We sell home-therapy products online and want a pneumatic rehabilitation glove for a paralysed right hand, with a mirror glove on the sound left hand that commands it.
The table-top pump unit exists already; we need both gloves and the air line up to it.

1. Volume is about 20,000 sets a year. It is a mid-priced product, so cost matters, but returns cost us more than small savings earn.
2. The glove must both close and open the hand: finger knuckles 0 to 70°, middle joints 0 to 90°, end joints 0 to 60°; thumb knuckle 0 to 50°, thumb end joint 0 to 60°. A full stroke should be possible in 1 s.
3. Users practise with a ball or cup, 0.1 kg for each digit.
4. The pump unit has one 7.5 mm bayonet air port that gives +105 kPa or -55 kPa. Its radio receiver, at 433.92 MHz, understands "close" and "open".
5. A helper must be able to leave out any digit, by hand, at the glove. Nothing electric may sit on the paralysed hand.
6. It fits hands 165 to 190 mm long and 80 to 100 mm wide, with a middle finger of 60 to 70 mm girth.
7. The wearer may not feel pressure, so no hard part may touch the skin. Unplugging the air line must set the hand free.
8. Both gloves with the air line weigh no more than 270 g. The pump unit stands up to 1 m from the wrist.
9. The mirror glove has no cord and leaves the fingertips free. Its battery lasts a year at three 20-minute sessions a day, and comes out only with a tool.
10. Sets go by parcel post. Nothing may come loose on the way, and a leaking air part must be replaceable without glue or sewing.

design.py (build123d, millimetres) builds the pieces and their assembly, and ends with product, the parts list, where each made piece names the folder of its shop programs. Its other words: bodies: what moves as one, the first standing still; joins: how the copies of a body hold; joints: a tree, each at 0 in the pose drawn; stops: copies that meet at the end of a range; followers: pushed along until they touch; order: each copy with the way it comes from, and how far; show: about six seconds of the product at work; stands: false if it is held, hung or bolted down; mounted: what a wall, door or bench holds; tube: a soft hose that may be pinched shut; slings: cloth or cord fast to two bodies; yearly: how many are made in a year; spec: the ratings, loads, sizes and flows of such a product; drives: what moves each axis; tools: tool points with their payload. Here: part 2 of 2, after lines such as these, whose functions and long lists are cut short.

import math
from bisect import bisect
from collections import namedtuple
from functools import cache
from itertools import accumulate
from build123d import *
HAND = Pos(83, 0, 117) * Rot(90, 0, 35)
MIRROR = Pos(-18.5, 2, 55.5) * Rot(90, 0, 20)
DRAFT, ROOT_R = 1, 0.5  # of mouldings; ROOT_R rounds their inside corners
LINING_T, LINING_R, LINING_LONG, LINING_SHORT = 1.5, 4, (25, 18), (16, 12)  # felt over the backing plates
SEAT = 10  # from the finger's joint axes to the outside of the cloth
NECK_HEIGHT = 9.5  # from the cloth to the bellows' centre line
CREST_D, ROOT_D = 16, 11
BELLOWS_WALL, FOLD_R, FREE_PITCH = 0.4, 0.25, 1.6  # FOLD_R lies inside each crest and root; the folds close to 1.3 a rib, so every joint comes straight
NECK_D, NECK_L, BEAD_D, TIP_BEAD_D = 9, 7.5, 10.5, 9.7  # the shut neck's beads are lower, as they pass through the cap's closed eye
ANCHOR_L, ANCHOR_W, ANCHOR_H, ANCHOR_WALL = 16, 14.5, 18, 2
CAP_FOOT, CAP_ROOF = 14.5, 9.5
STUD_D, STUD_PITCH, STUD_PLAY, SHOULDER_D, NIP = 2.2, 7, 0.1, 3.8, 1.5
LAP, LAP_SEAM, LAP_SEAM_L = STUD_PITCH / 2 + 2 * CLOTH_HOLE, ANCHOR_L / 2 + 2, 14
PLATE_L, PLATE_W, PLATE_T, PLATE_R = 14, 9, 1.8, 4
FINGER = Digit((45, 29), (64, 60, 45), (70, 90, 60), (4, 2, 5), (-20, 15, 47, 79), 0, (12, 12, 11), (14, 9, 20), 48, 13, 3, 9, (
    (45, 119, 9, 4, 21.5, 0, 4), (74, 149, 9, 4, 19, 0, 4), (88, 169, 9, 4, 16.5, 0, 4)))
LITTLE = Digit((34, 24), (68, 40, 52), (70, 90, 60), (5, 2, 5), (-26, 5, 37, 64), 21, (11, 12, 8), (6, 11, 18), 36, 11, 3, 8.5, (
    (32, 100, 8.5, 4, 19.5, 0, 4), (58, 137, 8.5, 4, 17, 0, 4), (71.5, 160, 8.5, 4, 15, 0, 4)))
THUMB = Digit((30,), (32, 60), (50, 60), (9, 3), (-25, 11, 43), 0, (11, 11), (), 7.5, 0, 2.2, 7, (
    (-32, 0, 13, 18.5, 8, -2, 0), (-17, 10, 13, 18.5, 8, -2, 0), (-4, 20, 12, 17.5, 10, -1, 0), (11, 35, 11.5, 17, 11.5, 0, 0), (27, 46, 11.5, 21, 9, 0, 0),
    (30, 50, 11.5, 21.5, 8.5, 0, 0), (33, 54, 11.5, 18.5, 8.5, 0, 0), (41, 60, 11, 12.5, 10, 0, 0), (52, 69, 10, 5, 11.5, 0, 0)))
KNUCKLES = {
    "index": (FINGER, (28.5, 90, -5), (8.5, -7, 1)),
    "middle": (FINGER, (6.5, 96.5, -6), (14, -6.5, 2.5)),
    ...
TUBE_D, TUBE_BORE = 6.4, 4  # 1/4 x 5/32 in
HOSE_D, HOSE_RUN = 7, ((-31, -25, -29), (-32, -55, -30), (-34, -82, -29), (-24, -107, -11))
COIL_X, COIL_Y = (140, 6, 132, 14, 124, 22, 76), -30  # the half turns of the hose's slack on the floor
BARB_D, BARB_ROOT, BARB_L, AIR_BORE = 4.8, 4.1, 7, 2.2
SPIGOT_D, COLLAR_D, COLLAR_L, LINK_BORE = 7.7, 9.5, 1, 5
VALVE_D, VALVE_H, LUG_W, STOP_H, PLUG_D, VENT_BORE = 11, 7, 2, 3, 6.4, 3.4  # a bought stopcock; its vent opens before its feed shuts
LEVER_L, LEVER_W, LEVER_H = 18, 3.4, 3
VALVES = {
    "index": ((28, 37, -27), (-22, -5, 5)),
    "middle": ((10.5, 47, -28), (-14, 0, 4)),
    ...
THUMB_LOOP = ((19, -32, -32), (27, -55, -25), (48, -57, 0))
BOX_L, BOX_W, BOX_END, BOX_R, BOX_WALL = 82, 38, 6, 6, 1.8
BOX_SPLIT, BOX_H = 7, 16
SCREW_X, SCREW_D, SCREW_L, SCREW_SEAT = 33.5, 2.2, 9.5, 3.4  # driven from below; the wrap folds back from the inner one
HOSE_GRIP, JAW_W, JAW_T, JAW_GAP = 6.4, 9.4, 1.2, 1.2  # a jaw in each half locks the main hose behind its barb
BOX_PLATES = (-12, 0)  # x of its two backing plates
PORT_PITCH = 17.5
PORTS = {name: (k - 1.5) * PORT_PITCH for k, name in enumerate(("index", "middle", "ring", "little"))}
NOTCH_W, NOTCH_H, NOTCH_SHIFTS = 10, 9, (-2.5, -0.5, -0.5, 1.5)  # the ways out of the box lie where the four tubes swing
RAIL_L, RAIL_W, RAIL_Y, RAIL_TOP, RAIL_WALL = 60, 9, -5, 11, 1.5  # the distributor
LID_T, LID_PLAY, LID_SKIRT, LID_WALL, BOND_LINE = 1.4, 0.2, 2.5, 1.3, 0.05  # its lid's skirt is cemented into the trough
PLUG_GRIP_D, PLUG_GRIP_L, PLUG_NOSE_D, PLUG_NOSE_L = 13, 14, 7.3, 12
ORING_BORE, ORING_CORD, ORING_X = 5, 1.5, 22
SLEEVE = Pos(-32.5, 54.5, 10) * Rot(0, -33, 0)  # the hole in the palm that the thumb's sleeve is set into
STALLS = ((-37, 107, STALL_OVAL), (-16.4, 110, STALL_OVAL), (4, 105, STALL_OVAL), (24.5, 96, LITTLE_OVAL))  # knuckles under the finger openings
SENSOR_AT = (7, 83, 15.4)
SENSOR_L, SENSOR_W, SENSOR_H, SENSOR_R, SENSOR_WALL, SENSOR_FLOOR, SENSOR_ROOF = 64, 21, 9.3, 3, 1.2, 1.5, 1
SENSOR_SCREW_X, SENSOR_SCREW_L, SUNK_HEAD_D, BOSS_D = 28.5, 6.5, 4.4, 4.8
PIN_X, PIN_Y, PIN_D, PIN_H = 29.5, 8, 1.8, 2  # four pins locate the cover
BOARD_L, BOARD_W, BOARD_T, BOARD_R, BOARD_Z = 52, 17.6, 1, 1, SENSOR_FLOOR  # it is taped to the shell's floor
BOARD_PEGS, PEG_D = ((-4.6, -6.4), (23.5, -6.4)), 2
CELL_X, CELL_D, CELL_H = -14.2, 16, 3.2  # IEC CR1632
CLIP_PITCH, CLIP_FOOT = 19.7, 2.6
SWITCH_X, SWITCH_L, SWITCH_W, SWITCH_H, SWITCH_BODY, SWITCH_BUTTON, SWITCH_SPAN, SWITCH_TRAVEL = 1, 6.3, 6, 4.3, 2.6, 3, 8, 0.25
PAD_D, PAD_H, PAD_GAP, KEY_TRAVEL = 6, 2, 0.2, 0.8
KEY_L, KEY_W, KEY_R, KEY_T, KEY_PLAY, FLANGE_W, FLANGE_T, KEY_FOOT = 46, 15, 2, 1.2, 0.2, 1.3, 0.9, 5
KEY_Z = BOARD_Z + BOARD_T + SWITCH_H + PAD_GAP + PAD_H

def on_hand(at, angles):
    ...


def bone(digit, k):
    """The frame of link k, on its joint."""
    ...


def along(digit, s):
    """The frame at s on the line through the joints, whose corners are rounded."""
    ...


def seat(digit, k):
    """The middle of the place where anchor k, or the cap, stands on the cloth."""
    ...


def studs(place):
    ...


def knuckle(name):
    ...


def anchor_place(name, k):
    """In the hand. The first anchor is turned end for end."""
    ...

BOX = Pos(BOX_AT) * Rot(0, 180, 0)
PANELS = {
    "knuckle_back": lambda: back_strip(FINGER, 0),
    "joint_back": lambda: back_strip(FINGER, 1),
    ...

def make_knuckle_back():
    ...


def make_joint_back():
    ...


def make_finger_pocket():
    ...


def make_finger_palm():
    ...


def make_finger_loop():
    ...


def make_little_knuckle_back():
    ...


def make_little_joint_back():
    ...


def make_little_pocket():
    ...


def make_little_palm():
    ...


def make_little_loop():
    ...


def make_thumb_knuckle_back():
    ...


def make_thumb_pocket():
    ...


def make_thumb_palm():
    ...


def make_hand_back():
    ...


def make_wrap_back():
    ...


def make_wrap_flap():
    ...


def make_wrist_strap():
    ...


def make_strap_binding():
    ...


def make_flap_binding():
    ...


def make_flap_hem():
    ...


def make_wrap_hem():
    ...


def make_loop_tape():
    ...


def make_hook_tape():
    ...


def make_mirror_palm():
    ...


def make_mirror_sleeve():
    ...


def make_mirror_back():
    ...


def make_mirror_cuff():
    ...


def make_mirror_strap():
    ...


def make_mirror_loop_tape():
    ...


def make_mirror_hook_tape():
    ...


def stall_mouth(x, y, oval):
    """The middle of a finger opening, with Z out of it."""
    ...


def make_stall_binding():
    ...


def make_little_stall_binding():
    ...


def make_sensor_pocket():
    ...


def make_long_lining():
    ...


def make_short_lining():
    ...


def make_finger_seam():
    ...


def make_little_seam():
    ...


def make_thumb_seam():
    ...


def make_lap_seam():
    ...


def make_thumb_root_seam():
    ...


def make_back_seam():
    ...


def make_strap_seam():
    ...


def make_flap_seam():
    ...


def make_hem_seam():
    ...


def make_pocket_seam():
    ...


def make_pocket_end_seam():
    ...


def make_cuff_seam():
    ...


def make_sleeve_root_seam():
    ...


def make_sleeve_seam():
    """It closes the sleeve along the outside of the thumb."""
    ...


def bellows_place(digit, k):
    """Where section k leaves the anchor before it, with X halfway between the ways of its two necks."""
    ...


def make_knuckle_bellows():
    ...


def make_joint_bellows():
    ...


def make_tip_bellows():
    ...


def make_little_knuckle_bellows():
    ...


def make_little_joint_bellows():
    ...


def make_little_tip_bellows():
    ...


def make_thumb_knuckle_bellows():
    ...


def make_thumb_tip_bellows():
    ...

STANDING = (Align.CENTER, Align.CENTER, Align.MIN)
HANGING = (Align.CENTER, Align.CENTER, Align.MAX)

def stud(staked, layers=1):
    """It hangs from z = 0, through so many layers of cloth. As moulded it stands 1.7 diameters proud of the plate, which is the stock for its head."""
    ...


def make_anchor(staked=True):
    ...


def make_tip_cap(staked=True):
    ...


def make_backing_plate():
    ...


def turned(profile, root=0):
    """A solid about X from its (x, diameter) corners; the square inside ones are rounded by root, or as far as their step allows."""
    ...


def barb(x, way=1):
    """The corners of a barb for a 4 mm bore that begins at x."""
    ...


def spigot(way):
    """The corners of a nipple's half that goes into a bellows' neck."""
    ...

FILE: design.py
def link_bore(reach):
    return turned([(-reach, LINK_BORE + reach / 50), (0, LINK_BORE), (reach, LINK_BORE + reach / 50)])


def make_link_nipple():
    with BuildPart() as nipple:
        add(turned(spigot(-1)[:-1] + spigot(1)[1:], ROOT_R))
        add(link_bore(2 * NECK_L), mode=Mode.SUBTRACT)
    return nipple.part


def inlet_bore(reach):
    return turned([(-reach, AIR_BORE + reach / 100), (1, AIR_BORE), (2, LINK_BORE), (reach, LINK_BORE + reach / 50)])


def make_inlet_nipple():
    with BuildPart() as nipple:
        add(turned([*barb(-COLLAR_L / 2, -1), (-COLLAR_L / 2, COLLAR_D), *spigot(1)[1:]], ROOT_R))
        add(inlet_bore(2 * NECK_L), mode=Mode.SUBTRACT)
    return nipple.part


VALVE_END = VALVE_D / 2 + 0.2


def make_valve_body():
    with BuildPart() as body:
        Cylinder(VALVE_D / 2, VALVE_H)
        add(turned([*barb(-VALVE_END, -1), (-VALVE_END, TUBE_D - 0.6), (VALVE_END, TUBE_D - 0.6), *barb(VALVE_END)], ROOT_R))
        # Two horns on the rim end the lever's quarter turn both ways.
        with BuildSketch(Plane.XY.offset(VALVE_H / 2)):
            Circle(VALVE_D / 2 - 0.2)
            with PolarLocations(0, 2), Locations((-LUG_W / 2, -LUG_W / 2)):
                Rectangle(VALVE_D, VALVE_D, align=Align.MIN, mode=Mode.SUBTRACT)
        extrude(amount=STOP_H)
        Hole(PLUG_D / 2)
        Cylinder(AIR_BORE / 2, 2 * (VALVE_END + BARB_L), rotation=(0, 90, 0), mode=Mode.SUBTRACT)
        # The vent, toward +Y
        with Locations(Rot(-90, 0, 0)):
            Cylinder(VENT_BORE / 2, VALVE_D, align=STANDING, mode=Mode.SUBTRACT)
    return body.part


def make_valve_plug():
    foot, top, head = -VALVE_H / 2, VALVE_H / 2 + STOP_H + 0.2, VALVE_D - 0.4
    with BuildPart() as plug:
        with Locations(Rot(0, -90, 0)):
            add(turned([(foot - 1.2, PLUG_D), (foot, PLUG_D + 1), (foot, PLUG_D), (top, PLUG_D), (top, head), (top + LEVER_H - 0.8, head), (top + LEVER_H, head - 1.6)]))
        with BuildSketch(Plane.XZ):
            with Locations((0, top + LEVER_H / 2)):
                RectangleRounded(LEVER_L, LEVER_H - 0.2, 1.3)
        extrude(amount=LEVER_W / 2, both=True, taper=3 * DRAFT)
        with Locations((0, 0, VALVE_H / 2 + 0.2)):
            Box(head - 0.3, LUG_W, STOP_H + 0.2, align=STANDING)
        Cylinder(AIR_BORE / 2, VALVE_D, rotation=(0, 90, 0), mode=Mode.SUBTRACT)
        # A branch toward -Y: after the quarter turn it joins the digit's tube to the vent
        with Locations(Rot(90, 0, 0)):
            Cylinder(VENT_BORE / 2, VALVE_D, align=STANDING, mode=Mode.SUBTRACT)
    return plug.part


def valve_place(name):
    return on_hand(*VALVES[name])


def rail_port(x, way):
    """A barb's root on the distributor, X out along the barb: way 1 toward the fingers, -1 toward the elbow."""
    return Pos(x, RAIL_Y + way * RAIL_W / 2, BOX_SPLIT) * Rot(0, 0, 90 * way)


INLET_PORT, THUMB_PORT = rail_port(PORTS["little"], -1), rail_port(PORTS["index"], -1)
RAIL_PORTS = [*[rail_port(x, 1) for x in PORTS.values()], INLET_PORT, THUMB_PORT]


def tube(start, end, *over, coil=(), outside=TUBE_D):
    """A tube from the root of one barb to the root of the next, over these points and through a half turn to each point of the coil."""
    first, last = Plane(start), Plane(end)
    leave, reach = first.origin + first.x_dir * (BARB_L + 0.2), last.origin - last.x_dir * (BARB_L + 0.2)
    with BuildPart() as hose:
        with BuildLine() as path:
            Line(first.origin + first.x_dir * 0.2, leave)
            run = Spline(leave, *over, coil[0] if coil else reach, tangents=(first.x_dir, last.x_dir), tangent_scalars=(1, 1))
            for point in coil[1:]:
                run = TangentArc(run @ 1, point, tangent=run % 1)
            Line(run @ 1, last.origin - last.x_dir * 0.2)
        with BuildSketch(Plane(first.origin + first.x_dir * 0.2, z_dir=first.x_dir)):
            Circle(outside / 2)
            Circle(TUBE_BORE / 2, mode=Mode.SUBTRACT)
        sweep(path=path.wire())
    return hose.part


def feed_tube(name):
    end = valve_place(name) * Pos(-VALVE_END, 0, 0)
    return tube(BOX * THUMB_PORT, end, *THUMB_LOOP) if name == "thumb" else tube(BOX * rail_port(PORTS[name], 1), end)


def nipple_place(name, k):
    return knuckle(name) * seat(KNUCKLES[name][0], k) * Pos(0, 0, NECK_HEIGHT)


def digit_tube(name):
    return tube(valve_place(name) * Pos(VALVE_END, 0, 0), nipple_place(name, 0) * Pos(-COLLAR_L / 2, 0, 0))


def make_index_feed_tube():
    return feed_tube("index")


def make_index_tube():
    return digit_tube("index")


def make_middle_feed_tube():
    return feed_tube("middle")


def make_middle_tube():
    return digit_tube("middle")


def make_ring_feed_tube():
    return feed_tube("ring")


def make_ring_tube():
    return digit_tube("ring")


def make_little_feed_tube():
    return feed_tube("little")


def make_little_tube():
    return digit_tube("little")


def make_thumb_feed_tube():
    return feed_tube("thumb")


def make_thumb_tube():
    return digit_tube("thumb")


PLUG = Pos(COIL_X[-1], COIL_Y - 2 * BARB_L, PLUG_GRIP_D / 2) * Rot(0, 0, -90)


def make_main_hose():
    """Along the forearm, round a loose coil on the floor, and onto its plug."""
    coil = [(x, COIL_Y, HOSE_D / 2) for x in COIL_X[:-1]] + [(COIL_X[-1], COIL_Y, PLUG_GRIP_D / 2)]
    return tube(HAND * BOX * INLET_PORT, PLUG, *[(HAND * Pos(at)).position for at in HOSE_RUN], coil=coil, outside=HOSE_D)


PLUG_MIDDLE = (PLUG_GRIP_L + PLUG_NOSE_L - BARB_L) / 2


def plug_bore(reach):
    return turned([(PLUG_MIDDLE + x, AIR_BORE + abs(x) / 100) for x in (-reach, 0, reach)])


def make_hose_plug():
    nose = PLUG_GRIP_L + PLUG_NOSE_L
    grip = [corner for x in (0, 4, 8, 12) for corner in ((x, PLUG_NOSE_D), (x + 0.1, PLUG_GRIP_D), (x + 1.9, PLUG_GRIP_D), (x + 2, PLUG_NOSE_D))]
    groove = [(ORING_X - 1, PLUG_NOSE_D), (ORING_X - 1, ORING_BORE), (ORING_X + 1, ORING_BORE), (ORING_X + 1, PLUG_NOSE_D)]
    with BuildPart() as plug:
        add(turned([*barb(0, -1), *grip, *groove, (nose - 0.8, PLUG_NOSE_D), (nose, PLUG_NOSE_D - 1.6)], ROOT_R))
        with Locations(Pos(PLUG_GRIP_L + 3, 0, 0) * Rot(90, 0, 0)):
            Cylinder(1, PLUG_NOSE_D + 3)  # bayonet pins
        add(plug_bore(nose), mode=Mode.SUBTRACT)
    return plug.part


def make_o_ring():
    with BuildPart() as ring:
        Torus((ORING_BORE + ORING_CORD) / 2, ORING_CORD / 2)
    return ring.part


# ---------------------------------------------------------------- manifold

def box_body(way, inset):
    """One half of the box from its seam, up (1) or down (-1); with an inset, the room inside."""
    half, side = BOX_L / 2 - inset, BOX_W / 2 - inset
    height, radius = (BOX_H - BOX_SPLIT, 4.5) if way > 0 else (BOX_SPLIT, 2.4)
    with BuildPart() as body:
        with BuildSketch(Plane.XY.offset(BOX_SPLIT)) as plan:
            with BuildLine():
                for end in (1, -1):
                    ThreePointArc((end * (half - BOX_END), -end * side), (end * half, 0), (end * (half - BOX_END), end * side))
                    Line((end * (half - BOX_END), end * side), (-end * (half - BOX_END), end * side))
            make_face()
            fillet(plan.vertices(), BOX_R + 1 - inset)
        extrude(amount=way * (height - inset), taper=2 * DRAFT)
        fillet(body.edges().group_by(Axis.Z)[-(way > 0)], radius - inset)
    return body.part


def box_notches():
    """Ways for the tubes through the seam; the inlet grips the main hose."""
    ways = [(x + shift, 1) for x, shift in zip(PORTS.values(), NOTCH_SHIFTS)] + [(PORTS["index"], -1)]
    with BuildPart() as notches:
        for x, way in ways:
            with BuildSketch(Plane.XZ.offset(-way * BOX_W / 2)):
                with Locations((x, BOX_SPLIT)):
                    RectangleRounded(NOTCH_W, NOTCH_H, TUBE_D / 2)
            extrude(amount=BOX_WALL + 2.5, both=True)
        with Locations(INLET_PORT * Rot(0, 90, 0)):
            Cylinder(HOSE_GRIP / 2, BOX_W / 2 - 6, align=STANDING)
    return notches.part


def hose_jaw(root):
    """A rib across the main hose, from the floor or roof at that height to the seam."""
    with BuildPart() as jaw:
        with BuildSketch(Plane.XY.offset(root)):
            with Locations((PORTS["little"], RAIL_Y - RAIL_W / 2 - JAW_GAP - JAW_T / 2)):
                Rectangle(JAW_W, JAW_T)
        extrude(amount=BOX_SPLIT - root, taper=DRAFT / 2)
    return jaw.part


def base_room():
    """The inside of the base, round its bosses and the ribs that locate the distributor."""
    with BuildPart() as room:
        add(box_body(-1, BOX_WALL))
        with Locations(*[(x, 0, 0) for x in (-SCREW_X, SCREW_X)]):
            Cone(3.6, 3.45, BOX_SPLIT + 1, align=STANDING, mode=Mode.SUBTRACT)
        with BuildSketch(Plane.XY.offset(BOX_WALL - 0.5)):
            with Locations((0, RAIL_Y)), GridLocations(2 * PORT_PITCH, RAIL_W + 1.4, 2, 2):
                Rectangle(3, 1.3)
        extrude(amount=3.5, taper=DRAFT, mode=Mode.SUBTRACT)
        fillet(room.faces().sort_by(Axis.Z)[0].inner_wires().filter_by(lambda wire: len(wire.edges()) == 1).edges(), ROOT_R)
    return room.part


def screw_holes(below=0):
    with BuildPart() as holes:
        with Locations(*[Pos(x, 0, 0) * Rot(0, -90, 0) for x in (-SCREW_X, SCREW_X)]):
            add(turned([(-below, 4.7), (SCREW_SEAT, 4.6), (SCREW_SEAT, 2.5), (BOX_SPLIT - 1, 2.4), (BOX_SPLIT - 1, 4.8), (BOX_SPLIT, 4.9)]))
    return holes.part


def box_plate_place(x):
    return Pos(x, 0, 0) * Rot(0, 0, 90)


def make_manifold_base(staked=True):
    with BuildPart() as base:
        add(box_body(-1, 0))
        add(base_room(), mode=Mode.SUBTRACT)
        add(hose_jaw(BOX_WALL - 0.3))
        add([box_notches(), screw_holes()], mode=Mode.SUBTRACT)
        with Locations(*[place for x in BOX_PLATES for place in studs(box_plate_place(x))]):
            add(stud(staked))
    return base.part


def cover_fittings():
    """Screw bosses, whose ends locate in the base, and the ribs that keep the distributor in its nest."""
    roof = BOX_H - BOX_WALL
    with BuildPart() as fittings:
        with Locations(*[Pos(x, 0, 0) * Rot(0, -90, 0) for x in (-SCREW_X, SCREW_X)]):
            add(turned([(BOX_SPLIT - 1, 4.2), (BOX_SPLIT - 0.7, 4.6), (roof + 0.3, 4.8)]))
            add(turned([(BOX_SPLIT - 2, 1.8), (roof - 0.1, 1.7)]), mode=Mode.SUBTRACT)
        with BuildSketch(Plane.XY.offset(roof + 0.3)):
            with Locations((0, RAIL_Y)), GridLocations(2 * PORT_PITCH, 0, 2, 1):
                Rectangle(1.2, RAIL_W)
        extrude(amount=RAIL_TOP + LID_T + LID_PLAY - roof - 0.3, taper=DRAFT)
    return fittings.part


def make_manifold_cover():
    with BuildPart() as cover:
        add(box_body(1, 0))
        add(box_body(1, BOX_WALL), mode=Mode.SUBTRACT)
        add([cover_fittings(), hose_jaw(BOX_H - BOX_WALL + 0.3)])
        add(box_notches(), mode=Mode.SUBTRACT)
        fillet(cover.faces().filter_by(Plane.XY).sort_by(Axis.Z)[-2].inner_wires().filter_by(lambda wire: len(wire.edges()) == 1).edges(), ROOT_R)
    return cover.part


def rail_room():
    with BuildPart() as room:
        with BuildSketch(Plane.XY.offset(RAIL_TOP)):
            with Locations((0, RAIL_Y)):
                RectangleRounded(RAIL_L - 2 * RAIL_WALL, RAIL_W - 2 * RAIL_WALL, 1.5)
        extrude(amount=BOX_WALL + RAIL_WALL - RAIL_TOP, taper=DRAFT)
        fillet(room.edges().group_by(Axis.Z)[0], ROOT_R)
    return room.part


def rail_bore(reach):
    return turned([(-RAIL_WALL - 1, AIR_BORE), (reach, AIR_BORE + reach / 100)])


def make_distributor():
    with BuildPart() as rail:
        for height in (RAIL_TOP - BOX_SPLIT, BOX_WALL - BOX_SPLIT):
            with BuildSketch(Plane.XY.offset(BOX_SPLIT)):
                with Locations((0, RAIL_Y)):
                    RectangleRounded(RAIL_L, RAIL_W, 2.5)
            extrude(amount=height, taper=DRAFT)
        with Locations(*RAIL_PORTS):
            add(turned([(-1, BARB_ROOT + 2 * ROOT_R + 0.2), (0.05, BARB_ROOT + 2 * ROOT_R + 0.2), (0.05, BARB_ROOT), *barb(0)[1:]], ROOT_R))
            add(rail_bore(2 * BARB_L), mode=Mode.SUBTRACT)
        add(rail_room(), mode=Mode.SUBTRACT)
    return rail.part


def make_distributor_lid():
    """Flange and skirt are solvent-cemented all round. The skirt's lap of 280 mm2 bears the 36 N that lift the lid at 0.13 MPa."""
    inset = RAIL_WALL + BOND_LINE
    with BuildPart() as lid:
        with BuildSketch():
            RectangleRounded(RAIL_L - 0.2, RAIL_W - 0.2, 2.4)
        extrude(amount=LID_T, taper=DRAFT)
        with BuildSketch():
            RectangleRounded(RAIL_L - 2 * inset, RAIL_W - 2 * inset, 1.5 - BOND_LINE)
        extrude(amount=-LID_SKIRT, taper=DRAFT)
        chamfer(lid.edges().group_by(Axis.Z)[0], 0.25)
        with BuildSketch():
            RectangleRounded(RAIL_L - 2 * (inset + LID_WALL), RAIL_W - 2 * (inset + LID_WALL), ROOT_R)
        extrude(amount=-LID_SKIRT, taper=-DRAFT, mode=Mode.SUBTRACT)
        fillet(lid.faces().filter_by(Plane.XY).filter_by(lambda face: abs(face.center().Z) < 0.01 and not face.inner_wires()).edges(), ROOT_R * 0.8)
    return lid.part


def make_screw():
    with BuildPart() as screw:
        with Locations(Rot(0, -90, 0)):
            add(turned([(-SCREW_L, 0.4), (1.8 - SCREW_L, SCREW_D), (0, SCREW_D), (0, 4.2), (1.1, 4.2), (1.6, 3.5), (1.8, 2.6)]))
        with Locations((0, 0, 1.8)), PolarLocations(0, 2, angular_range=180):
            Box(2.2, 0.5, 1.1, align=HANGING, mode=Mode.SUBTRACT)
    return screw.part


# ---------------------------------------------------------------- palm sensor

def sensor_screw_places():
    return [Pos(x, 0, 0) * Rot(0, -90, 0) for x in (-SENSOR_SCREW_X, SENSOR_SCREW_X)]


def sensor_countersinks(below=0.5):
    hole = SCREW_D + 0.2
    with BuildPart() as holes:
        with Locations(*sensor_screw_places()):
            add(turned([(-below, SUNK_HEAD_D), (0, SUNK_HEAD_D), ((SUNK_HEAD_D - hole) / 2, hole), (SENSOR_FLOOR, hole)]))
    return holes.part


def make_sensor_shell():
    """The sensor's floor. With the cover off, the cell slides out over its edge."""
    with BuildPart() as shell:
        with BuildSketch(Plane.XY.offset(SENSOR_FLOOR)):
            RectangleRounded(SENSOR_L, SENSOR_W, SENSOR_R)
        extrude(amount=-SENSOR_FLOOR, taper=DRAFT)
        fillet(shell.edges().group_by(Axis.Z)[0], 0.8)
        with BuildSketch(Plane.XY.offset(SENSOR_FLOOR)):
            with GridLocations(2 * PIN_X, 2 * PIN_Y, 2, 2):
                Circle(PIN_D / 2)
            with Locations(*BOARD_PEGS):
                Circle(PEG_D / 2 - 0.05)
        extrude(amount=PIN_H)
        chamfer(shell.edges().group_by(Axis.Z)[-1], 0.3)
        add(sensor_countersinks(), mode=Mode.SUBTRACT)
    return shell.part


def sensor_body(inset, top):
    """The cover from its rim up; with an inset, the room inside."""
    with BuildPart() as body:
        with BuildSketch(Plane.XY.offset(SENSOR_FLOOR)):
            RectangleRounded(SENSOR_L - 2 * inset, SENSOR_W - 2 * inset, SENSOR_R - inset)
        extrude(amount=top - SENSOR_FLOOR, taper=DRAFT / 2)
        fillet(body.edges().group_by(Axis.Z)[-1], 1.5 - inset)
    return body.part


def make_sensor_cover():
    """Two screws hold it down, so the cell comes out only with a tool; its roof traps the key's flange."""
    roof = SENSOR_H - SENSOR_ROOF
    with BuildPart() as cover:
        add(sensor_body(0, SENSOR_H))
        add(sensor_body(SENSOR_WALL, roof), mode=Mode.SUBTRACT)
        with BuildSketch(Plane.XY.offset(roof)):
            RectangleRounded(KEY_L + 2 * KEY_PLAY, KEY_W + 2 * KEY_PLAY, KEY_R + KEY_PLAY)
        extrude(amount=SENSOR_ROOF, taper=DRAFT, mode=Mode.SUBTRACT)
        with Locations(*sensor_screw_places()):
            add(turned([(SENSOR_FLOOR, BOSS_D), (roof + 0.3, BOSS_D + 0.15)]))
            add(turned([(SENSOR_FLOOR, SCREW_D + 0.2), (SENSOR_FLOOR + 0.3, 1.8), (roof - 0.1, 1.7)]), mode=Mode.SUBTRACT)
    return cover.part


def make_sensor_key():
    """Pressed at one end, it pivots on its flange at the other and still closes the switch."""
    flange = SENSOR_H - SENSOR_ROOF
    with BuildPart() as key:
        with BuildSketch(Plane.XY.offset(flange)):
            RectangleRounded(KEY_L + 2 * FLANGE_W, KEY_W + 2 * FLANGE_W, KEY_R + FLANGE_W)
        extrude(amount=-FLANGE_T)
        with BuildSketch(Plane.XY.offset(flange)):
            RectangleRounded(KEY_L, KEY_W, KEY_R)
        extrude(amount=KEY_Z + KEY_T - flange, taper=DRAFT)
        fillet(key.edges().group_by(Axis.Z)[-1], 0.6)
        with BuildSketch(Plane.XY.offset(KEY_Z)):
            RectangleRounded(KEY_L - 2 * KEY_T, KEY_W - 2 * KEY_T, KEY_R - KEY_T)
        extrude(amount=flange - FLANGE_T - KEY_Z, taper=-DRAFT, mode=Mode.SUBTRACT)
        fillet(key.faces().filter_by(Plane.XY).sort_by(Axis.Z)[-2].edges(), ROOT_R)
        # Two feet stop it on the board, so that a hard grip doesn't crush the switch.
        with BuildSketch(Plane.XY.offset(flange - FLANGE_T)):
            with GridLocations(0, KEY_W, 1, 2):
                Rectangle(KEY_FOOT, KEY_T)
        extrude(amount=BOARD_Z + BOARD_T + KEY_TRAVEL + FLANGE_T - flange, taper=DRAFT)
    return key.part


def make_sensor_screw():
    with BuildPart() as screw:
        with Locations(Rot(0, -90, 0)):
            add(turned([(-SENSOR_SCREW_L, 0.4), (1.6 - SENSOR_SCREW_L, SCREW_D), ((SCREW_D - SUNK_HEAD_D) / 2, SCREW_D), (0, SUNK_HEAD_D)]))
        with PolarLocations(0, 2, angular_range=180):
            Box(2, 0.5, 1, align=HANGING, mode=Mode.SUBTRACT)
    return screw.part


def make_sensor_board():
    with BuildPart() as board:
        with BuildSketch():
            RectangleRounded(BOARD_L, BOARD_W, BOARD_R)
            with Locations(*BOARD_PEGS):
                Circle(PEG_D / 2, mode=Mode.SUBTRACT)
        extrude(amount=BOARD_T)
    return board.part


def make_switch_body():
    with BuildPart() as body:
        Box(SWITCH_L, SWITCH_W, SWITCH_BODY, align=STANDING)
        with GridLocations(4.5, 0, 2, 1):
            Box(0.7, SWITCH_SPAN, 0.3, align=STANDING)
        with Locations((0, 0, SWITCH_BODY)):
            Cylinder(SWITCH_BUTTON / 2 + 0.1, SWITCH_BODY, mode=Mode.SUBTRACT)
    return body.part


def make_switch_button():
    with BuildPart() as button:
        with Locations((0, 0, SWITCH_H)):
            Cylinder(SWITCH_BUTTON / 2, SWITCH_H - SWITCH_BODY + 0.8, align=HANGING)
    return button.part


def make_key_pad():
    with BuildPart() as rubber:
        Cone(PAD_D / 2 - 0.5, PAD_D / 2, PAD_H, align=HANGING)
    return rubber.part


def make_cell():
    with BuildPart() as cell:
        Cylinder(CELL_D / 2, CELL_H, align=STANDING)
        chamfer(cell.edges().group_by(Axis.Z)[0], 0.4)
    return cell.part


def make_cell_clip():
    """Its back stop is at -Y, and the cell slides in from +Y."""
    inside, strip, high = CELL_D / 2 + 0.15, 0.25, CELL_H + 0.4
    with BuildPart() as clip:
        with Locations((0, -inside - strip, high)):
            Box(2 * (inside + strip), 14, strip, align=(Align.CENTER, Align.MIN, Align.MIN))
        with GridLocations(2 * inside + strip, 0, 2, 1):
            Box(strip, 6, high, align=STANDING)
        with Locations((0, -inside - strip / 2, high)):
            Box(6, strip, high - 0.8, align=HANGING)
        with GridLocations(CLIP_PITCH - strip, 0, 2, 1):
            Box(CLIP_FOOT + strip + 0.2, CLIP_FOOT, strip, align=STANDING)
        with Locations((0, 0, CELL_H - 0.03)):
            Box(5, 3, 0.5, align=STANDING)
    return clip.part


# ---------------------------------------------------------------- the pair of gloves

LONG_FINGERS = ("index", "middle", "ring")
SEATS = [(name, k) for name, (digit, *_) in KNUCKLES.items() for k in range(len(digit.seats))]
CAPS = [(name, k) for name, k in SEATS if k == len(KNUCKLES[name][0].seats) - 1]
ANCHORS = [place for place in SEATS if place not in CAPS]
LINKS = [(name, k) for name, k in ANCHORS if k]
BONES = [(name, k) for name, (digit, *_) in KNUCKLES.items() for k in range(len(digit.angles))]
LAP_SEAMS = [(name, k, side) for name, k in ANCHORS if name != "thumb" for side in (-1, 1)]
UNDER_CLOTH, UNDER_PLATE = Pos(0, 0, -NIP - PLATE_T), Pos(0, 0, -NIP - PLATE_T - LINING_T)
SENSOR = MIRROR * Pos(SENSOR_AT)
ON_BOARD = SENSOR * Pos(0, 0, BOARD_Z + BOARD_T)
ON_SWITCH, ON_CELL = ON_BOARD * Pos(SWITCH_X, 0, 0), ON_BOARD * Pos(CELL_X, 0, 0)


def lowest_layer(name, k):
    """The top of the layer that a backing plate bears on."""
    return HAND * anchor_place(name, k) * Pos(0, 0, 0 if (name, k) in CAPS else -NIP)


def worn(place, panel):
    return place * PANELS[panel]().place


if __name__ == "__main__":
    fingers, little, thumb = [HAND * knuckle(name) for name in LONG_FINGERS], HAND * knuckle("little"), HAND * knuckle("thumb")
    knuckle_back, joint_back, finger_pocket = make_knuckle_back(), make_joint_back(), make_finger_pocket()
    finger_palm, finger_loop, finger_seam, lap_seam = make_finger_palm(), make_finger_loop(), make_finger_seam(), make_lap_seam()
    knuckle_bellows, joint_bellows, tip_bellows = make_knuckle_bellows(), make_joint_bellows(), make_tip_bellows()
    anchor, tip_cap, plate, link, inlet = make_anchor(), make_tip_cap(), make_backing_plate(), make_link_nipple(), make_inlet_nipple()
    short_lining, valve_body, valve_plug, screw, sensor_screw = make_short_lining(), make_valve_body(), make_valve_plug(), make_screw(), make_sensor_screw()

    stall_binding = make_stall_binding()
    assembly = Compound(children=[
        worn(HAND, "wrap_back") * make_wrap_back(),  # Wrap back-1
        worn(HAND, "wrap_flap") * make_wrap_flap(),  # Wrap flap-1
        worn(HAND, "wrist_strap") * make_wrist_strap(),  # Wrist strap-1
        worn(HAND, "strap_binding") * make_strap_binding(),  # Strap binding-1
        worn(HAND, "flap_binding") * make_flap_binding(),  # Flap binding-1
        worn(HAND, "flap_hem") * make_flap_hem(),  # Flap hem-1
        worn(HAND, "wrap_hem") * make_wrap_hem(),  # Wrap hem-1
        worn(HAND, "loop_tape") * make_loop_tape(),  # Loop tape-1
        worn(HAND, "hook_tape") * make_hook_tape(),  # Hook tape-1
        worn(HAND, "hand_back") * make_hand_back(),  # Hand back-1
        HAND * make_back_seam(),  # Back seam-1
        HAND * make_strap_seam(),  # Strap seam-1
        HAND * make_flap_seam(),  # Flap seam-1
        HAND * make_hem_seam(),  # Hem seam-1
        *[worn(finger, "knuckle_back") * knuckle_back for finger in fingers],  # Knuckle back
        *[worn(finger, "joint_back") * joint_back for finger in fingers],  # Joint back
        *[worn(finger, "finger_pocket") * finger_pocket for finger in fingers],  # Finger pocket
        *[worn(finger, "finger_palm") * finger_palm for finger in fingers],  # Finger palm
        *[worn(finger, "finger_loop") * finger_loop for finger in fingers],  # Finger loop
        *[finger * finger_seam for finger in fingers],  # Finger seam
        *[finger * bellows_place(FINGER, 0) * knuckle_bellows for finger in fingers],  # Knuckle bellows
        *[finger * bellows_place(FINGER, 1) * joint_bellows for finger in fingers],  # Joint bellows
        *[finger * bellows_place(FINGER, 2) * tip_bellows for finger in fingers],  # Tip bellows
        worn(little, "little_knuckle_back") * make_little_knuckle_back(),  # Little knuckle back-1
        worn(little, "little_joint_back") * make_little_joint_back(),  # Little joint back-1
        worn(little, "little_pocket") * make_little_pocket(),  # Little pocket-1
        worn(little, "little_palm") * make_little_palm(),  # Little palm-1
        worn(little, "little_loop") * make_little_loop(),  # Little loop-1
        little * make_little_seam(),  # Little seam-1
        little * bellows_place(LITTLE, 0) * make_little_knuckle_bellows(),  # Little knuckle bellows-1
        little * bellows_place(LITTLE, 1) * make_little_joint_bellows(),  # Little joint bellows-1
        little * bellows_place(LITTLE, 2) * make_little_tip_bellows(),  # Little tip bellows-1
        worn(thumb, "thumb_knuckle_back") * make_thumb_knuckle_back(),  # Thumb knuckle back-1
        worn(thumb, "thumb_pocket") * make_thumb_pocket(),  # Thumb pocket-1
        worn(thumb, "thumb_palm") * make_thumb_palm(),  # Thumb palm-1
        thumb * make_thumb_seam(),  # Thumb seam-1
        thumb * bellows_place(THUMB, 0) * make_thumb_knuckle_bellows(),  # Thumb knuckle bellows-1
        thumb * bellows_place(THUMB, 1) * make_thumb_tip_bellows(),  # Thumb tip bellows-1
        HAND * make_thumb_root_seam(),  # Thumb root seam-1
        *[HAND * anchor_place(name, k) * Pos(side * LAP_SEAM, 0, 0) * lap_seam for name, k, side in LAP_SEAMS],  # Lap seam
        *[HAND * anchor_place(*place) * anchor for place in ANCHORS],  # Anchor
        *[HAND * anchor_place(*place) * tip_cap for place in CAPS],  # Tip cap
        *[lowest_layer(*place) * UNDER_CLOTH * plate for place in SEATS],  # Backing plate
        *[HAND * BOX * box_plate_place(x) * UNDER_CLOTH * plate for x in BOX_PLATES],  # Backing plate
        *[lowest_layer(*place) * UNDER_PLATE * short_lining for place in SEATS],  # Short lining
        HAND * BOX * Pos(sum(BOX_PLATES) / 2, 0, 0) * UNDER_PLATE * make_long_lining(),  # Long lining-1
        *[HAND * nipple_place(*place) * link for place in LINKS],  # Link nipple
        *[HAND * nipple_place(name, 0) * inlet for name in KNUCKLES],  # Inlet nipple
        *[HAND * valve_place(name) * valve_body for name in KNUCKLES],  # Valve body
        *[HAND * valve_place(name) * valve_plug for name in KNUCKLES],  # Valve plug
        HAND * make_index_feed_tube(),  # Index feed tube-1
        HAND * make_index_tube(),  # Index tube-1
        HAND * make_middle_feed_tube(),  # Middle feed tube-1
        HAND * make_middle_tube(),  # Middle tube-1
        HAND * make_ring_feed_tube(),  # Ring feed tube-1
        HAND * make_ring_tube(),  # Ring tube-1
        HAND * make_little_feed_tube(),  # Little feed tube-1
        HAND * make_little_tube(),  # Little tube-1
        HAND * make_thumb_feed_tube(),  # Thumb feed tube-1
        HAND * make_thumb_tube(),  # Thumb tube-1
        HAND * BOX * make_manifold_base(),  # Manifold base-1
        HAND * BOX * make_distributor(),  # Distributor-1
        HAND * BOX * Pos(0, RAIL_Y, RAIL_TOP) * make_distributor_lid(),  # Distributor lid-1
        HAND * BOX * make_manifold_cover(),  # Manifold cover-1
        *[HAND * BOX * Pos(x, 0, SCREW_SEAT) * Rot(180, 0, 0) * screw for x in (-SCREW_X, SCREW_X)],  # Screw
        make_main_hose(),  # Main hose-1
        PLUG * make_hose_plug(),  # Hose plug-1
        PLUG * Pos(ORING_X, 0, 0) * Rot(0, 90, 0) * make_o_ring(),  # O ring-1
        worn(MIRROR, "mirror_palm") * make_mirror_palm(),  # Mirror palm-1
        worn(MIRROR, "mirror_sleeve") * make_mirror_sleeve(),  # Mirror sleeve-1
        MIRROR * make_sleeve_seam(),  # Sleeve seam-1
        MIRROR * make_sleeve_root_seam(),  # Sleeve root seam-1
        worn(MIRROR, "mirror_back") * make_mirror_back(),  # Mirror back-1
        worn(MIRROR, "mirror_cuff") * make_mirror_cuff(),  # Mirror cuff-1
        MIRROR * make_cuff_seam(),  # Cuff seam-1
        *[MIRROR * stall_mouth(*at) * stall_binding for at in STALLS[:-1]],  # Stall binding
        MIRROR * stall_mouth(*STALLS[-1]) * make_little_stall_binding(),  # Little stall binding-1
        worn(MIRROR, "mirror_strap") * make_mirror_strap(),  # Mirror strap-1
        worn(MIRROR, "mirror_loop_tape") * make_mirror_loop_tape(),  # Mirror loop tape-1
        worn(MIRROR, "mirror_hook_tape") * make_mirror_hook_tape(),  # Mirror hook tape-1
        worn(MIRROR, "sensor_pocket") * make_sensor_pocket(),  # Sensor pocket-1
        MIRROR * make_pocket_seam(),  # Pocket seam-1
        MIRROR * make_pocket_end_seam(),  # Pocket end seam-1
        SENSOR * make_sensor_shell(),  # Sensor shell-1
        SENSOR * Pos(0, 0, BOARD_Z) * make_sensor_board(),  # Sensor board-1
        ON_SWITCH * make_switch_body(),  # Switch body-1
        ON_SWITCH * make_switch_button(),  # Switch button-1
        ON_CELL * make_cell_clip(),  # Cell clip-1
        ON_CELL * make_cell(),  # Cell-1
        SENSOR * make_sensor_key(),  # Sensor key-1
        SENSOR * Pos(SWITCH_X, 0, KEY_Z) * make_key_pad(),  # Key pad-1
        SENSOR * make_sensor_cover(),  # Sensor cover-1
        *[SENSOR * Pos(x, 0, 0) * Rot(180, 0, 0) * sensor_screw for x in (-SENSOR_SCREW_X, SENSOR_SCREW_X)],  # Sensor screw
    ])


# ---------------------------------------------------------------- the product

BOX_ON_HAND = HAND * BOX
BOX_PLATE_COPIES = [f"Backing plate-{len(SEATS) + k + 1}" for k in range(len(BOX_PLATES))]
STALL_BINDINGS = [*[f"Stall binding-{k + 1}" for k in range(len(STALLS) - 1)], "Little stall binding-1"]
SWITCH = "tactile switch 6 x 6.3 x 4.3, surface mount, 1.5 N, 50 mA (Omron B3FS-1012P)"
STOPCOCK = "three-way stopcock with barbs for 4 mm tube, third way a bare 3.4 mm vent, to order, PP body, HDPE plug, -1 to 3 bar"


def spot(place, at=(0, 0, 0)):
    return [round(v, 3) for v in (place * Pos(at)).position]


def heading(place, to):
    return [round(v, 5) for v in ((place * Pos(to)).position - place.position).normalized()]

def nth(piece, places, place):
    return f"{piece}-{list(places).index(place) + 1}"


def own(name, piece):
    """A digit's copy of a piece; the long fingers share theirs."""
    return nth(piece, LONG_FINGERS, name) if name in LONG_FINGERS else f"{name.title()} {piece.lower().removeprefix('finger ')}-1"


def by_joint(name, kinds):
    """The thumb has no middle joint."""
    return kinds[::2] if name == "thumb" else kinds


def cloths(name):
    return [own(name, piece) for piece in by_joint(name, ("Knuckle back", "Joint back", "Finger pocket"))]


def chain(name):
    return [own(name, piece) for piece in by_joint(name, ("Knuckle bellows", "Joint bellows", "Tip bellows"))]


def link_name(name, k):
    return "wrap" if k < 0 else f"{name} {by_joint(name, ('proximal', 'middle', 'distal'))[k]} link"


def joint_name(name, k):
    return f"{name} {by_joint(name, ('knuckle', 'middle joint', 'end joint'))[k]}"


def holder(name, k):
    return nth("Tip cap", CAPS, (name, k)) if (name, k) in CAPS else nth("Anchor", ANCHORS, (name, k))


def nipple(name, k):
    return nth("Link nipple", LINKS, (name, k)) if k else nth("Inlet nipple", KNUCKLES, name)


def backing(name, k):
    return nth("Backing plate", SEATS, (name, k))


def pad(name, k):
    return nth("Short lining", SEATS, (name, k))


def loops(name):
    """The thumb's pocket takes in its first phalanx."""
    return [] if name == "thumb" else [own(name, "Finger loop")]


def lap_seams(name, k):
    return [nth("Lap seam", LAP_SEAMS, place) for place in LAP_SEAMS if place[:2] == (name, k)]


def air_line(name):
    """A digit's feed tube, valve body, valve plug and tube."""
    return f"{name.title()} feed tube-1", nth("Valve body", KNUCKLES, name), nth("Valve plug", KNUCKLES, name), f"{name.title()} tube-1"


def digit_bodies(name):
    """A bellows counts with the link before the joint that it spans, and the cloth with the link after it."""
    links = [[holder(name, k + 1), backing(name, k + 1), pad(name, k + 1), cloth] for k, cloth in enumerate(cloths(name))]
    for k in range(1, len(links)):
        links[k - 1] += [nipple(name, k), chain(name)[k], *lap_seams(name, k)]
    links[0] += loops(name)
    links[-1] += [own(name, "Finger palm"), own(name, "Finger seam")]
    return [*[(link_name(name, k), copies) for k, copies in enumerate(links)], (f"{name} lever", [air_line(name)[2]])]


def digit_slings(name):
    # The bellows are no cords: they stretch, close and bend between their anchors
    spans = [*enumerate(cloths(name)), *enumerate(chain(name)), *[(len(chain(name)) - 1, own(name, piece)) for piece in ("Finger palm", "Finger seam")]]
    return [[piece, link_name(name, k - 1), link_name(name, k)] for k, piece in spans]


def digit_joins(name):
    digit, (feed, valve, _, hose) = KNUCKLES[name][0], air_line(name)
    panels, palm, seam = ["Wrap flap-1" if name == "thumb" else "Hand back-1", *cloths(name)], own(name, "Finger palm"), own(name, "Finger seam")
    sewing = (*zip(panels, panels[1:]), (palm, panels[-1]), (seam, panels[-1]), (seam, palm), *[(loop, panels[1]) for loop in loops(name)])
    joins = [[a, b, "sew"] for a, b in sewing]
    for k in range(len(digit.seats)):
        joins += [[holder(name, k), piece, "stake"] for piece in (backing(name, k), *panels[k:k + 2])] + [[pad(name, k), backing(name, k), "glue"]]
        joins += [[thread, panel, "sew"] for thread in lap_seams(name, k) for panel in panels[k:k + 2]]
    barbs = [(feed, "Distributor-1"), (feed, valve), (hose, valve), (hose, nipple(name, 0))]
    for k, section in enumerate(chain(name)):
        joins += [[section, holder(name, i), "snap"] for i in (k, k + 1)]
        barbs += [(section, nipple(name, i)) for i in (k, k + 1) if (name, i) in ANCHORS]
    return joins + [[a, b, "press"] for a, b in barbs]


def finger_joint(name, k):
    # The pivot is the wearer's joint; the glove has no pin there, and its back panel bends
    digit = KNUCKLES[name][0]
    place = HAND * knuckle(name) * bone(digit, k)
    return {"name": joint_name(name, k), "type": "hinge", "on": link_name(name, k - 1), "moves": link_name(name, k), "at": spot(place), "axis": heading(place, (0, 1, 0)),
            "range": [-digit.angles[k], digit.ranges[k] - digit.angles[k]], "flexes": cloths(name)[k]}


def finger_drive(name, k):
    """A bellows of 13 mm effective diameter and 4 to 5 N/mm a rib, 19.5 mm above the joint, works against the cloth under it, at a stroke a second.

    Opening: with the joint straight, -55 kPa pulls with 6.2 N or more, net of the section's spring. That is 0.12 N m, of which the cloth takes about 0.02; the rest is the rating.
    Closing: +105 kPa pushes a straight joint with 14 N, at which 12 ribs don't yet squirm. The spring takes more of it as the section grows, and leaves
    about 5 N, 0.09 N m, in the fist. With nothing in its way a section stops at 3.9 mm a rib, which is about the end of its joint's range, so it throws no loop.
    """
    # A digit's sections share one pressure, so they move together and the valves choose the digits
    return {"joint": joint_name(name, k), "by": [chain(name)[k], cloths(name)[k]], "rated": 0.1, "peak": 0.12, "speed": KNUCKLES[name][0].ranges[k]}


def valve_joint(name):
    place, (_, valve, lever, _) = HAND * valve_place(name), air_line(name)
    return {"name": f"{name} valve", "type": "hinge", "on": "wrap", "moves": f"{name} lever", "at": spot(place), "axis": heading(place, (0, 0, 1)), "range": [0, 90], "holds_by": [lever, valve]}


def air_flow(name):
    end = HAND * anchor_place(name, len(chain(name)))
    return {"of": "air", "bar": 1.05, "in": spot(PLUG, (PLUG_GRIP_L + PLUG_NOSE_L - 1, 0, 0)), "out": spot(end, (ANCHOR_WALL - CAP_FOOT / 2, 0, NECK_HEIGHT)),
            "open": {f"{name} valve": 0}, "shut": {f"{name} valve": 90}, "bore": 2}


def put(copies, place=None, side=(0, 0, 1), travel=30):
    return {"put": [copies] if isinstance(copies, str) else copies, **({"from": heading(place, side), "travel": travel} if place else {})}


def aside(group, steps, place, side=(0, 0, 1), travel=30):
    return [{"group": group, "steps": steps}, put(f"@{group}", place, side, travel)]


def sewn(thread):
    return {"put": [thread], "in_place": "threaded"}


def chain_order(name):
    """On the bench the tip section is pushed into its cap, the other sections are pushed onto their nipples, and the anchors snap over the finished necks."""
    last = len(chain(name)) - 1
    steps = [put(holder(name, last + 1)), put(chain(name)[last], HAND * anchor_place(name, last + 1), (-1, 0, 0), 10)]
    for k in range(last, -1, -1):
        steps += [put(piece, HAND * nipple_place(name, k), (-1, 0, 0), 10) for piece in (nipple(name, k), *chain(name)[max(k - 1, 0):k])]
    return steps + [put(holder(name, k), HAND * anchor_place(name, k), (0, -1, 0), 16) for k in range(last + 1)]


def staked(name, k):
    return [put(copy, HAND * anchor_place(name, k), (0, 0, -1), 6) for copy in (backing(name, k), pad(name, k))]


def sewing_order(name):
    """Each back is lapped and sewn while it lies open, and then the loop and the pocket are closed. No stiff piece is on the glove yet."""
    digit, root, steps = KNUCKLES[name][0], HAND * knuckle(name), []
    for k, cloth in enumerate(cloths(name)):
        steps += [put(cloth, HAND * anchor_place(name, k), (0, 0, 1 if cloth == cloths(name)[-1] else -1), 6), *map(sewn, lap_seams(name, k))]
    steps += [put(loop, root * bone(digit, 0), (0, 0, -1), 10) for loop in loops(name)]
    return steps + [put(own(name, "Finger palm"), root * along(digit, sum(digit.links)), (0, 0, -1), 10), sewn(own(name, "Finger seam"))]


def digit_order(name):
    """The studs go through the sewn glove. With the loop pushed aside and the pocket rolled back, each plate is staked and lined."""
    seats = range(len(KNUCKLES[name][0].seats))
    return aside(name, chain_order(name), HAND * anchor_place(name, 1), travel=12) + [step for k in seats for step in staked(name, k)]


def air_order(name):
    (feed, valve, lever, hose), place = air_line(name), HAND * valve_place(name)
    return [put(feed, BOX_ON_HAND * (THUMB_PORT if name == "thumb" else rail_port(PORTS[name], 1)), (1, 0, 0), 10), put([valve, lever], place, (1, 0, 0), 10), put(hose, place, travel=15)]


def each_digit(lists):
    return [item for name in KNUCKLES for item in lists(name)]


def made(material, finish, *names, **words):
    return {name: {"folder": name.lower().replace(" ", "_"), "material": material, "finish": finish, **words} for name in names}


def from_roll(what, grams):
    return {name: {"bought": f"{what}, cut from the roll", "material": "fabric", "finish": "#16181b fabric", "grams": mass} for name, mass in grams.items()}


def bought_bellows(name):
    what = f"pneumatic glove bellows {CREST_D} x {ROOT_D}, blow-moulded straight, TPU 50 Shore D, wall {BELLOWS_WALL}, -0.6 to 1.2 bar"
    return [(copy.rpartition("-")[0], {"bought": f"{what}, {ribs} ribs, {ribs * FREE_PITCH:.1f} long between {NECK_D} mm necks" + ", one end shut" * (copy == chain(name)[-1]),
                                       "material": "TPU", "finish": "#17191d plastic"}) for copy, ribs in zip(chain(name), KNUCKLES[name][0].ribs)]


OPEN = {joint_name(name, k): 10 - KNUCKLES[name][0].angles[k] for name, k in BONES}
CLOSED, RESTING = dict.fromkeys(OPEN, 0), ("index", "middle")

product = {
    "name": "Pneumatic hand rehabilitation glove with mirror glove",
    "yearly": 20000,
    "pieces": {
        **made("fabric", "#f07d1e fabric", "Knuckle back", "Joint back", "Finger pocket", "Little knuckle back", "Little joint back", "Little pocket",
               "Thumb knuckle back", "Thumb pocket", flexible=True),
        **made("fabric", "#f07d1e fabric", "Hand back", "Finger palm", "Finger loop", "Little palm", "Little loop", "Thumb palm"),
        **made("fabric", "#16181b fabric", "Wrap back", "Wrap flap", "Wrist strap", "Mirror strap"),
        **made("fabric", "#252a2d fabric", "Mirror palm", "Mirror sleeve", "Mirror back", "Sensor pocket"),
        **from_roll("elastic binding tape, 7 mm folded", {"Strap binding": 0.8, "Flap binding": 0.3, "Flap hem": 0.2, "Wrap hem": 0.4, "Mirror cuff": 0.8, "Stall binding": 0.1,
                                                          "Little stall binding": 0.1}),
        **from_roll("sew-on nylon hook tape, 20 mm", {"Hook tape": 0.2, "Mirror hook tape": 0.15}),
        **from_roll("sew-on nylon loop tape, 22 mm", {"Loop tape": 0.3, "Mirror loop tape": 0.2}),
        **made("felt", "#2c2c2e fabric", "Long lining", "Short lining"),
        **dict(each_digit(bought_bellows)),
        **made("ABS", "white plastic", "Anchor", "Tip cap", "Manifold base", set=True),
        **made("ABS", "white plastic", "Backing plate", "Manifold cover", "Distributor", "Distributor lid", "Hose plug"),
        **made("ABS", "black plastic", "Link nipple", "Inlet nipple", "Sensor shell", "Sensor cover", "Sensor key"),
        **made("FR4", "green", "Sensor board"),
        **{name: {"bought": "polyester sewing thread Tex 40, zigzag stitch", "material": "fabric", "finish": "#e8690f fabric", "grams": 0.1}
           for name in ("Back seam", "Finger seam", "Little seam", "Thumb seam", "Thumb root seam")},
        **{name: {"bought": "polyester sewing thread Tex 40, lock stitch", "material": "fabric", "finish": "#202327 fabric", "grams": 0.1}
           for name in ("Strap seam", "Flap seam", "Hem seam", "Pocket seam", "Pocket end seam", "Cuff seam", "Sleeve seam", "Sleeve root seam")},
        "Lap seam": {"bought": "polyester sewing thread Tex 40, lock stitch", "material": "fabric", "finish": "#e8690f fabric", "grams": 0.01},
        **{f"{name.title()} {kind}": {"bought": "silicone tube 4 x 6.4, cut to length", "material": "silicone", "finish": "black rubber", "tube": TUBE_D}
           for name in KNUCKLES for kind in ("feed tube", "tube")},
        "Main hose": {"bought": "silicone tube 4 x 7, 1.2 m", "material": "silicone", "finish": "black rubber", "tube": HOSE_D},
        "Valve body": {"bought": STOPCOCK, "material": "PP", "finish": "#3f8fdc plastic", "grams": 0.6},
        "Valve plug": {"bought": STOPCOCK, "material": "HDPE", "finish": "#3f8fdc plastic", "grams": 0.6},
        "Screw": {"bought": "TAPPING 2.2x9.5"},
        "Sensor screw": {"bought": "countersunk tapping screw ISO 7050 ST2.2 x 6.5", "material": "stainless steel 304", "finish": "steel", "grams": 0.2,
                         "threads": [{"male": True, "d": SCREW_D, "pitch": -0.8, "from": [0, 0, (SCREW_D - SUNK_HEAD_D) / 2], "to": [0, 0, -SENSOR_SCREW_L]}]},
        "O ring": {"bought": "ORING 5x1.5"},
        "Key pad": {"bought": "FOOT 6x2"},
        "Switch body": {"bought": SWITCH, "material": "PA6", "finish": "black plastic", "grams": 0.25},
        "Switch button": {"bought": SWITCH, "material": "acetal (POM)", "finish": "black plastic", "grams": 0.03},
        "Cell": {"bought": "lithium coin cell CR1632, 3 V 130 mAh", "material": "stainless steel 304", "finish": "steel", "grams": 1.8},
        "Cell clip": {"bought": "coin cell clip for a 16 x 3.2 cell, surface mount", "material": "phosphor bronze", "finish": "nickel", "grams": 0.7},
    },
    "bodies": {"wrap": ["Wrap back-1"], **dict(each_digit(digit_bodies)), "key": ["Sensor key-1", "Key pad-1"], "button": ["Switch button-1"]},
    # Hook tape holds on its loop tape without a join; the "press" of tubes and bellows is their stretch over a barb
    "joins": [
        *[[f"{a}-1", f"{b}-1", "sew"] for a, b in (
            ("Hand back", "Wrap back"), ("Back seam", "Hand back"), ("Back seam", "Wrap back"), ("Wrap flap", "Wrap back"), ("Wrist strap", "Wrap back"),
            ("Strap binding", "Wrist strap"), ("Flap binding", "Wrap flap"), ("Flap hem", "Wrap flap"), ("Wrap hem", "Wrap back"), ("Hook tape", "Wrist strap"),
            ("Loop tape", "Wrap flap"), ("Mirror hook tape", "Mirror strap"), ("Mirror loop tape", "Mirror back"), ("Mirror sleeve", "Mirror palm"),
            ("Sleeve seam", "Mirror sleeve"), ("Sleeve root seam", "Mirror sleeve"), ("Sleeve root seam", "Mirror palm"),
            ("Thumb root seam", "Wrap flap"), ("Thumb root seam", "Thumb knuckle back"), ("Mirror palm", "Mirror back"), ("Mirror cuff", "Mirror palm"), ("Mirror cuff", "Mirror back"),
            ("Mirror strap", "Mirror back"), ("Sensor pocket", "Mirror palm"), ("Pocket seam", "Mirror palm"), ("Pocket seam", "Sensor pocket"),
            ("Strap seam", "Strap binding"), ("Strap seam", "Wrist strap"), ("Flap seam", "Flap binding"), ("Flap seam", "Wrap flap"),
            ("Hem seam", "Flap hem"), ("Hem seam", "Wrap flap"), ("Pocket end seam", "Mirror palm"), ("Pocket end seam", "Sensor pocket"),
            ("Cuff seam", "Mirror cuff"), ("Cuff seam", "Mirror palm"))],
        *[[binding, "Mirror palm-1", "sew"] for binding in STALL_BINDINGS],
        *[join for plate in BOX_PLATE_COPIES for join in (["Manifold base-1", plate, "stake"], ["Long lining-1", plate, "glue"])],
        ["Manifold base-1", "Wrap back-1", "stake"], *each_digit(digit_joins),
        ["Main hose-1", "Distributor-1", "press"], ["Main hose-1", "Hose plug-1", "press"],
        ["Distributor lid-1", "Distributor-1", "glue"], ["Sensor board-1", "Sensor shell-1", "glue"], ["Switch body-1", "Sensor board-1", "solder"],
        ["Cell clip-1", "Sensor board-1", "solder"], ["Cell-1", "Cell clip-1", "clamp"], ["Key pad-1", "Sensor key-1", "glue"]],
    "joints": [
        *[finger_joint(*place) for place in BONES], *[valve_joint(name) for name in KNUCKLES],
        {"name": "key", "type": "slide", "on": "wrap", "moves": "key", "at": spot(SENSOR, (0, 0, KEY_Z)), "axis": heading(SENSOR, (0, 0, -1)), "range": [0, KEY_TRAVEL]},
        {"name": "button", "type": "slide", "on": "wrap", "moves": "button", "at": spot(ON_SWITCH, (0, 0, SWITCH_H)), "axis": heading(SENSOR, (0, 0, -1)), "range": [0, SWITCH_TRAVEL]}],
    "stops": [{"joint": f"{name} valve", "at": at, "between": air_line(name)[2:0:-1]} for name in KNUCKLES for at in (0, 90)]
    + [{"joint": "key", "at": KEY_TRAVEL, "between": ["Sensor key-1", "Sensor board-1"]}],
    "followers": [{"joint": "button", "between": ["Switch button-1", "Key pad-1"], "toward": -1}],
    "slings": each_digit(digit_slings),
    # Air: +105 and -55 kPa from the pump unit, through plug, main hose, distributor and five valves to each digit's bellows in series.
    # The powered glove has no electric part. The unit's pause key stops its pump, and it vents without power; pulling the plug frees every digit, as a shut valve opens its bellows to the air.
    # 3 V: the mirror glove's cell feeds the encoder, asleep at 1 uA, which reads the switch and wakes the 433 MHz transmitter for bursts of 8 mA and 10 ms; there is no lead.
    "drives": [finger_drive(*place) for place in BONES],
    "tools": [{"on": holder(*cap), "at": spot(HAND * anchor_place(*cap), (0, 0, -SEAT - 5)), "payload_kg": 0.1} for cap in CAPS],
    "order": [
        put("Wrap back-1"), put("Hand back-1", HAND, (0, 1, 0)), sewn("Back seam-1"), put("Wrap hem-1", HAND, (0, 0, -1)), put("Wrap flap-1", HAND),
        *each_digit(sewing_order), sewn("Thumb root seam-1"), put("Flap binding-1", HAND), sewn("Flap seam-1"), put("Flap hem-1", HAND), sewn("Hem seam-1"), put("Loop tape-1", HAND),
        *aside("strap", [put("Wrist strap-1"), put("Hook tape-1", HAND, (0, 0, -1)), put("Strap binding-1", HAND), sewn("Strap seam-1")], HAND),
        put("Manifold base-1", BOX_ON_HAND), put(BOX_PLATE_COPIES, BOX_ON_HAND, (0, 0, -1), 10), put("Long lining-1", BOX_ON_HAND, (0, 0, -1), 10),
        *[step for name in ("little", "ring", "middle", "index", "thumb") for step in digit_order(name)],
        *aside("distributor", [put("Distributor-1"), put("Distributor lid-1", BOX_ON_HAND)], BOX_ON_HAND),
        *each_digit(air_order), put("Main hose-1", BOX_ON_HAND * INLET_PORT, (1, 0, 0), 10),
        put("Manifold cover-1", BOX_ON_HAND), put(["Screw-1", "Screw-2"], BOX_ON_HAND, (0, 0, -1), 12),
        *aside("plug", [put("Hose plug-1"), put("O ring-1", PLUG, (1, 0, 0), 10)], PLUG, (1, 0, 0), 10),
        *aside("mirror glove", [
            put("Mirror palm-1"), *aside("sleeve", [put("Mirror sleeve-1"), sewn("Sleeve seam-1")], MIRROR * SLEEVE), sewn("Sleeve root seam-1"),
            *[put(binding, MIRROR * stall_mouth(*at), travel=10) for binding, at in zip(STALL_BINDINGS, STALLS)],
            put("Sensor pocket-1", MIRROR), sewn("Pocket seam-1"), sewn("Pocket end seam-1"), put("Mirror back-1", MIRROR, (0, 0, -1)), put("Mirror loop tape-1", MIRROR, (0, 0, -1)),
            *aside("back strap", [put("Mirror strap-1"), put("Mirror hook tape-1", MIRROR)], MIRROR, (0, 0, -1)), put("Mirror cuff-1", MIRROR, (0, -1, 0)), sewn("Cuff seam-1"),
            # The glove is sewn empty. The sensor then slides in under the pocket's far edge, which stretches over it.
            *aside("sensor", [
                put("Sensor shell-1"),
                *aside("board", [put("Sensor board-1"), put(["Switch body-1", "Switch button-1"], SENSOR), put("Cell clip-1", SENSOR)], SENSOR), put("Cell-1", SENSOR, (0, 1, 0), 20),
                *aside("key", [put("Sensor key-1"), put("Key pad-1", SENSOR, (0, 0, -1))], SENSOR),
                put("Sensor cover-1", SENSOR), put(["Sensor screw-1", "Sensor screw-2"], SENSOR, (0, 0, -1), 10)], MIRROR, (0, 1, 0))],
            MIRROR, (-1, 0, 0), 60)],
    "show": [{"move": OPEN, "seconds": 1.2}, {"move": {"key": KEY_TRAVEL, **CLOSED}, "seconds": 1.2}, {"move": {"key": 0, **OPEN}, "seconds": 1.2},
             *[{"move": {f"{name} valve": 90}, "seconds": 0.4} for name in RESTING],
             {"move": {"key": KEY_TRAVEL, **{joint: 0 for joint in OPEN if not joint.startswith(RESTING)}}, "seconds": 1.2},
             {"move": {f"{name} valve": 0 for name in RESTING}, "seconds": 0.5}, {"move": CLOSED, "seconds": 1}],
    "spec": {"grams": 240, "flows": [air_flow(name) for name in KNUCKLES]},
    "stands": False,
    "mounted": ["Wrap back-1", "Mirror back-1"],  # nothing is fixed to a bench: the wearer's two hands carry the gloves
}
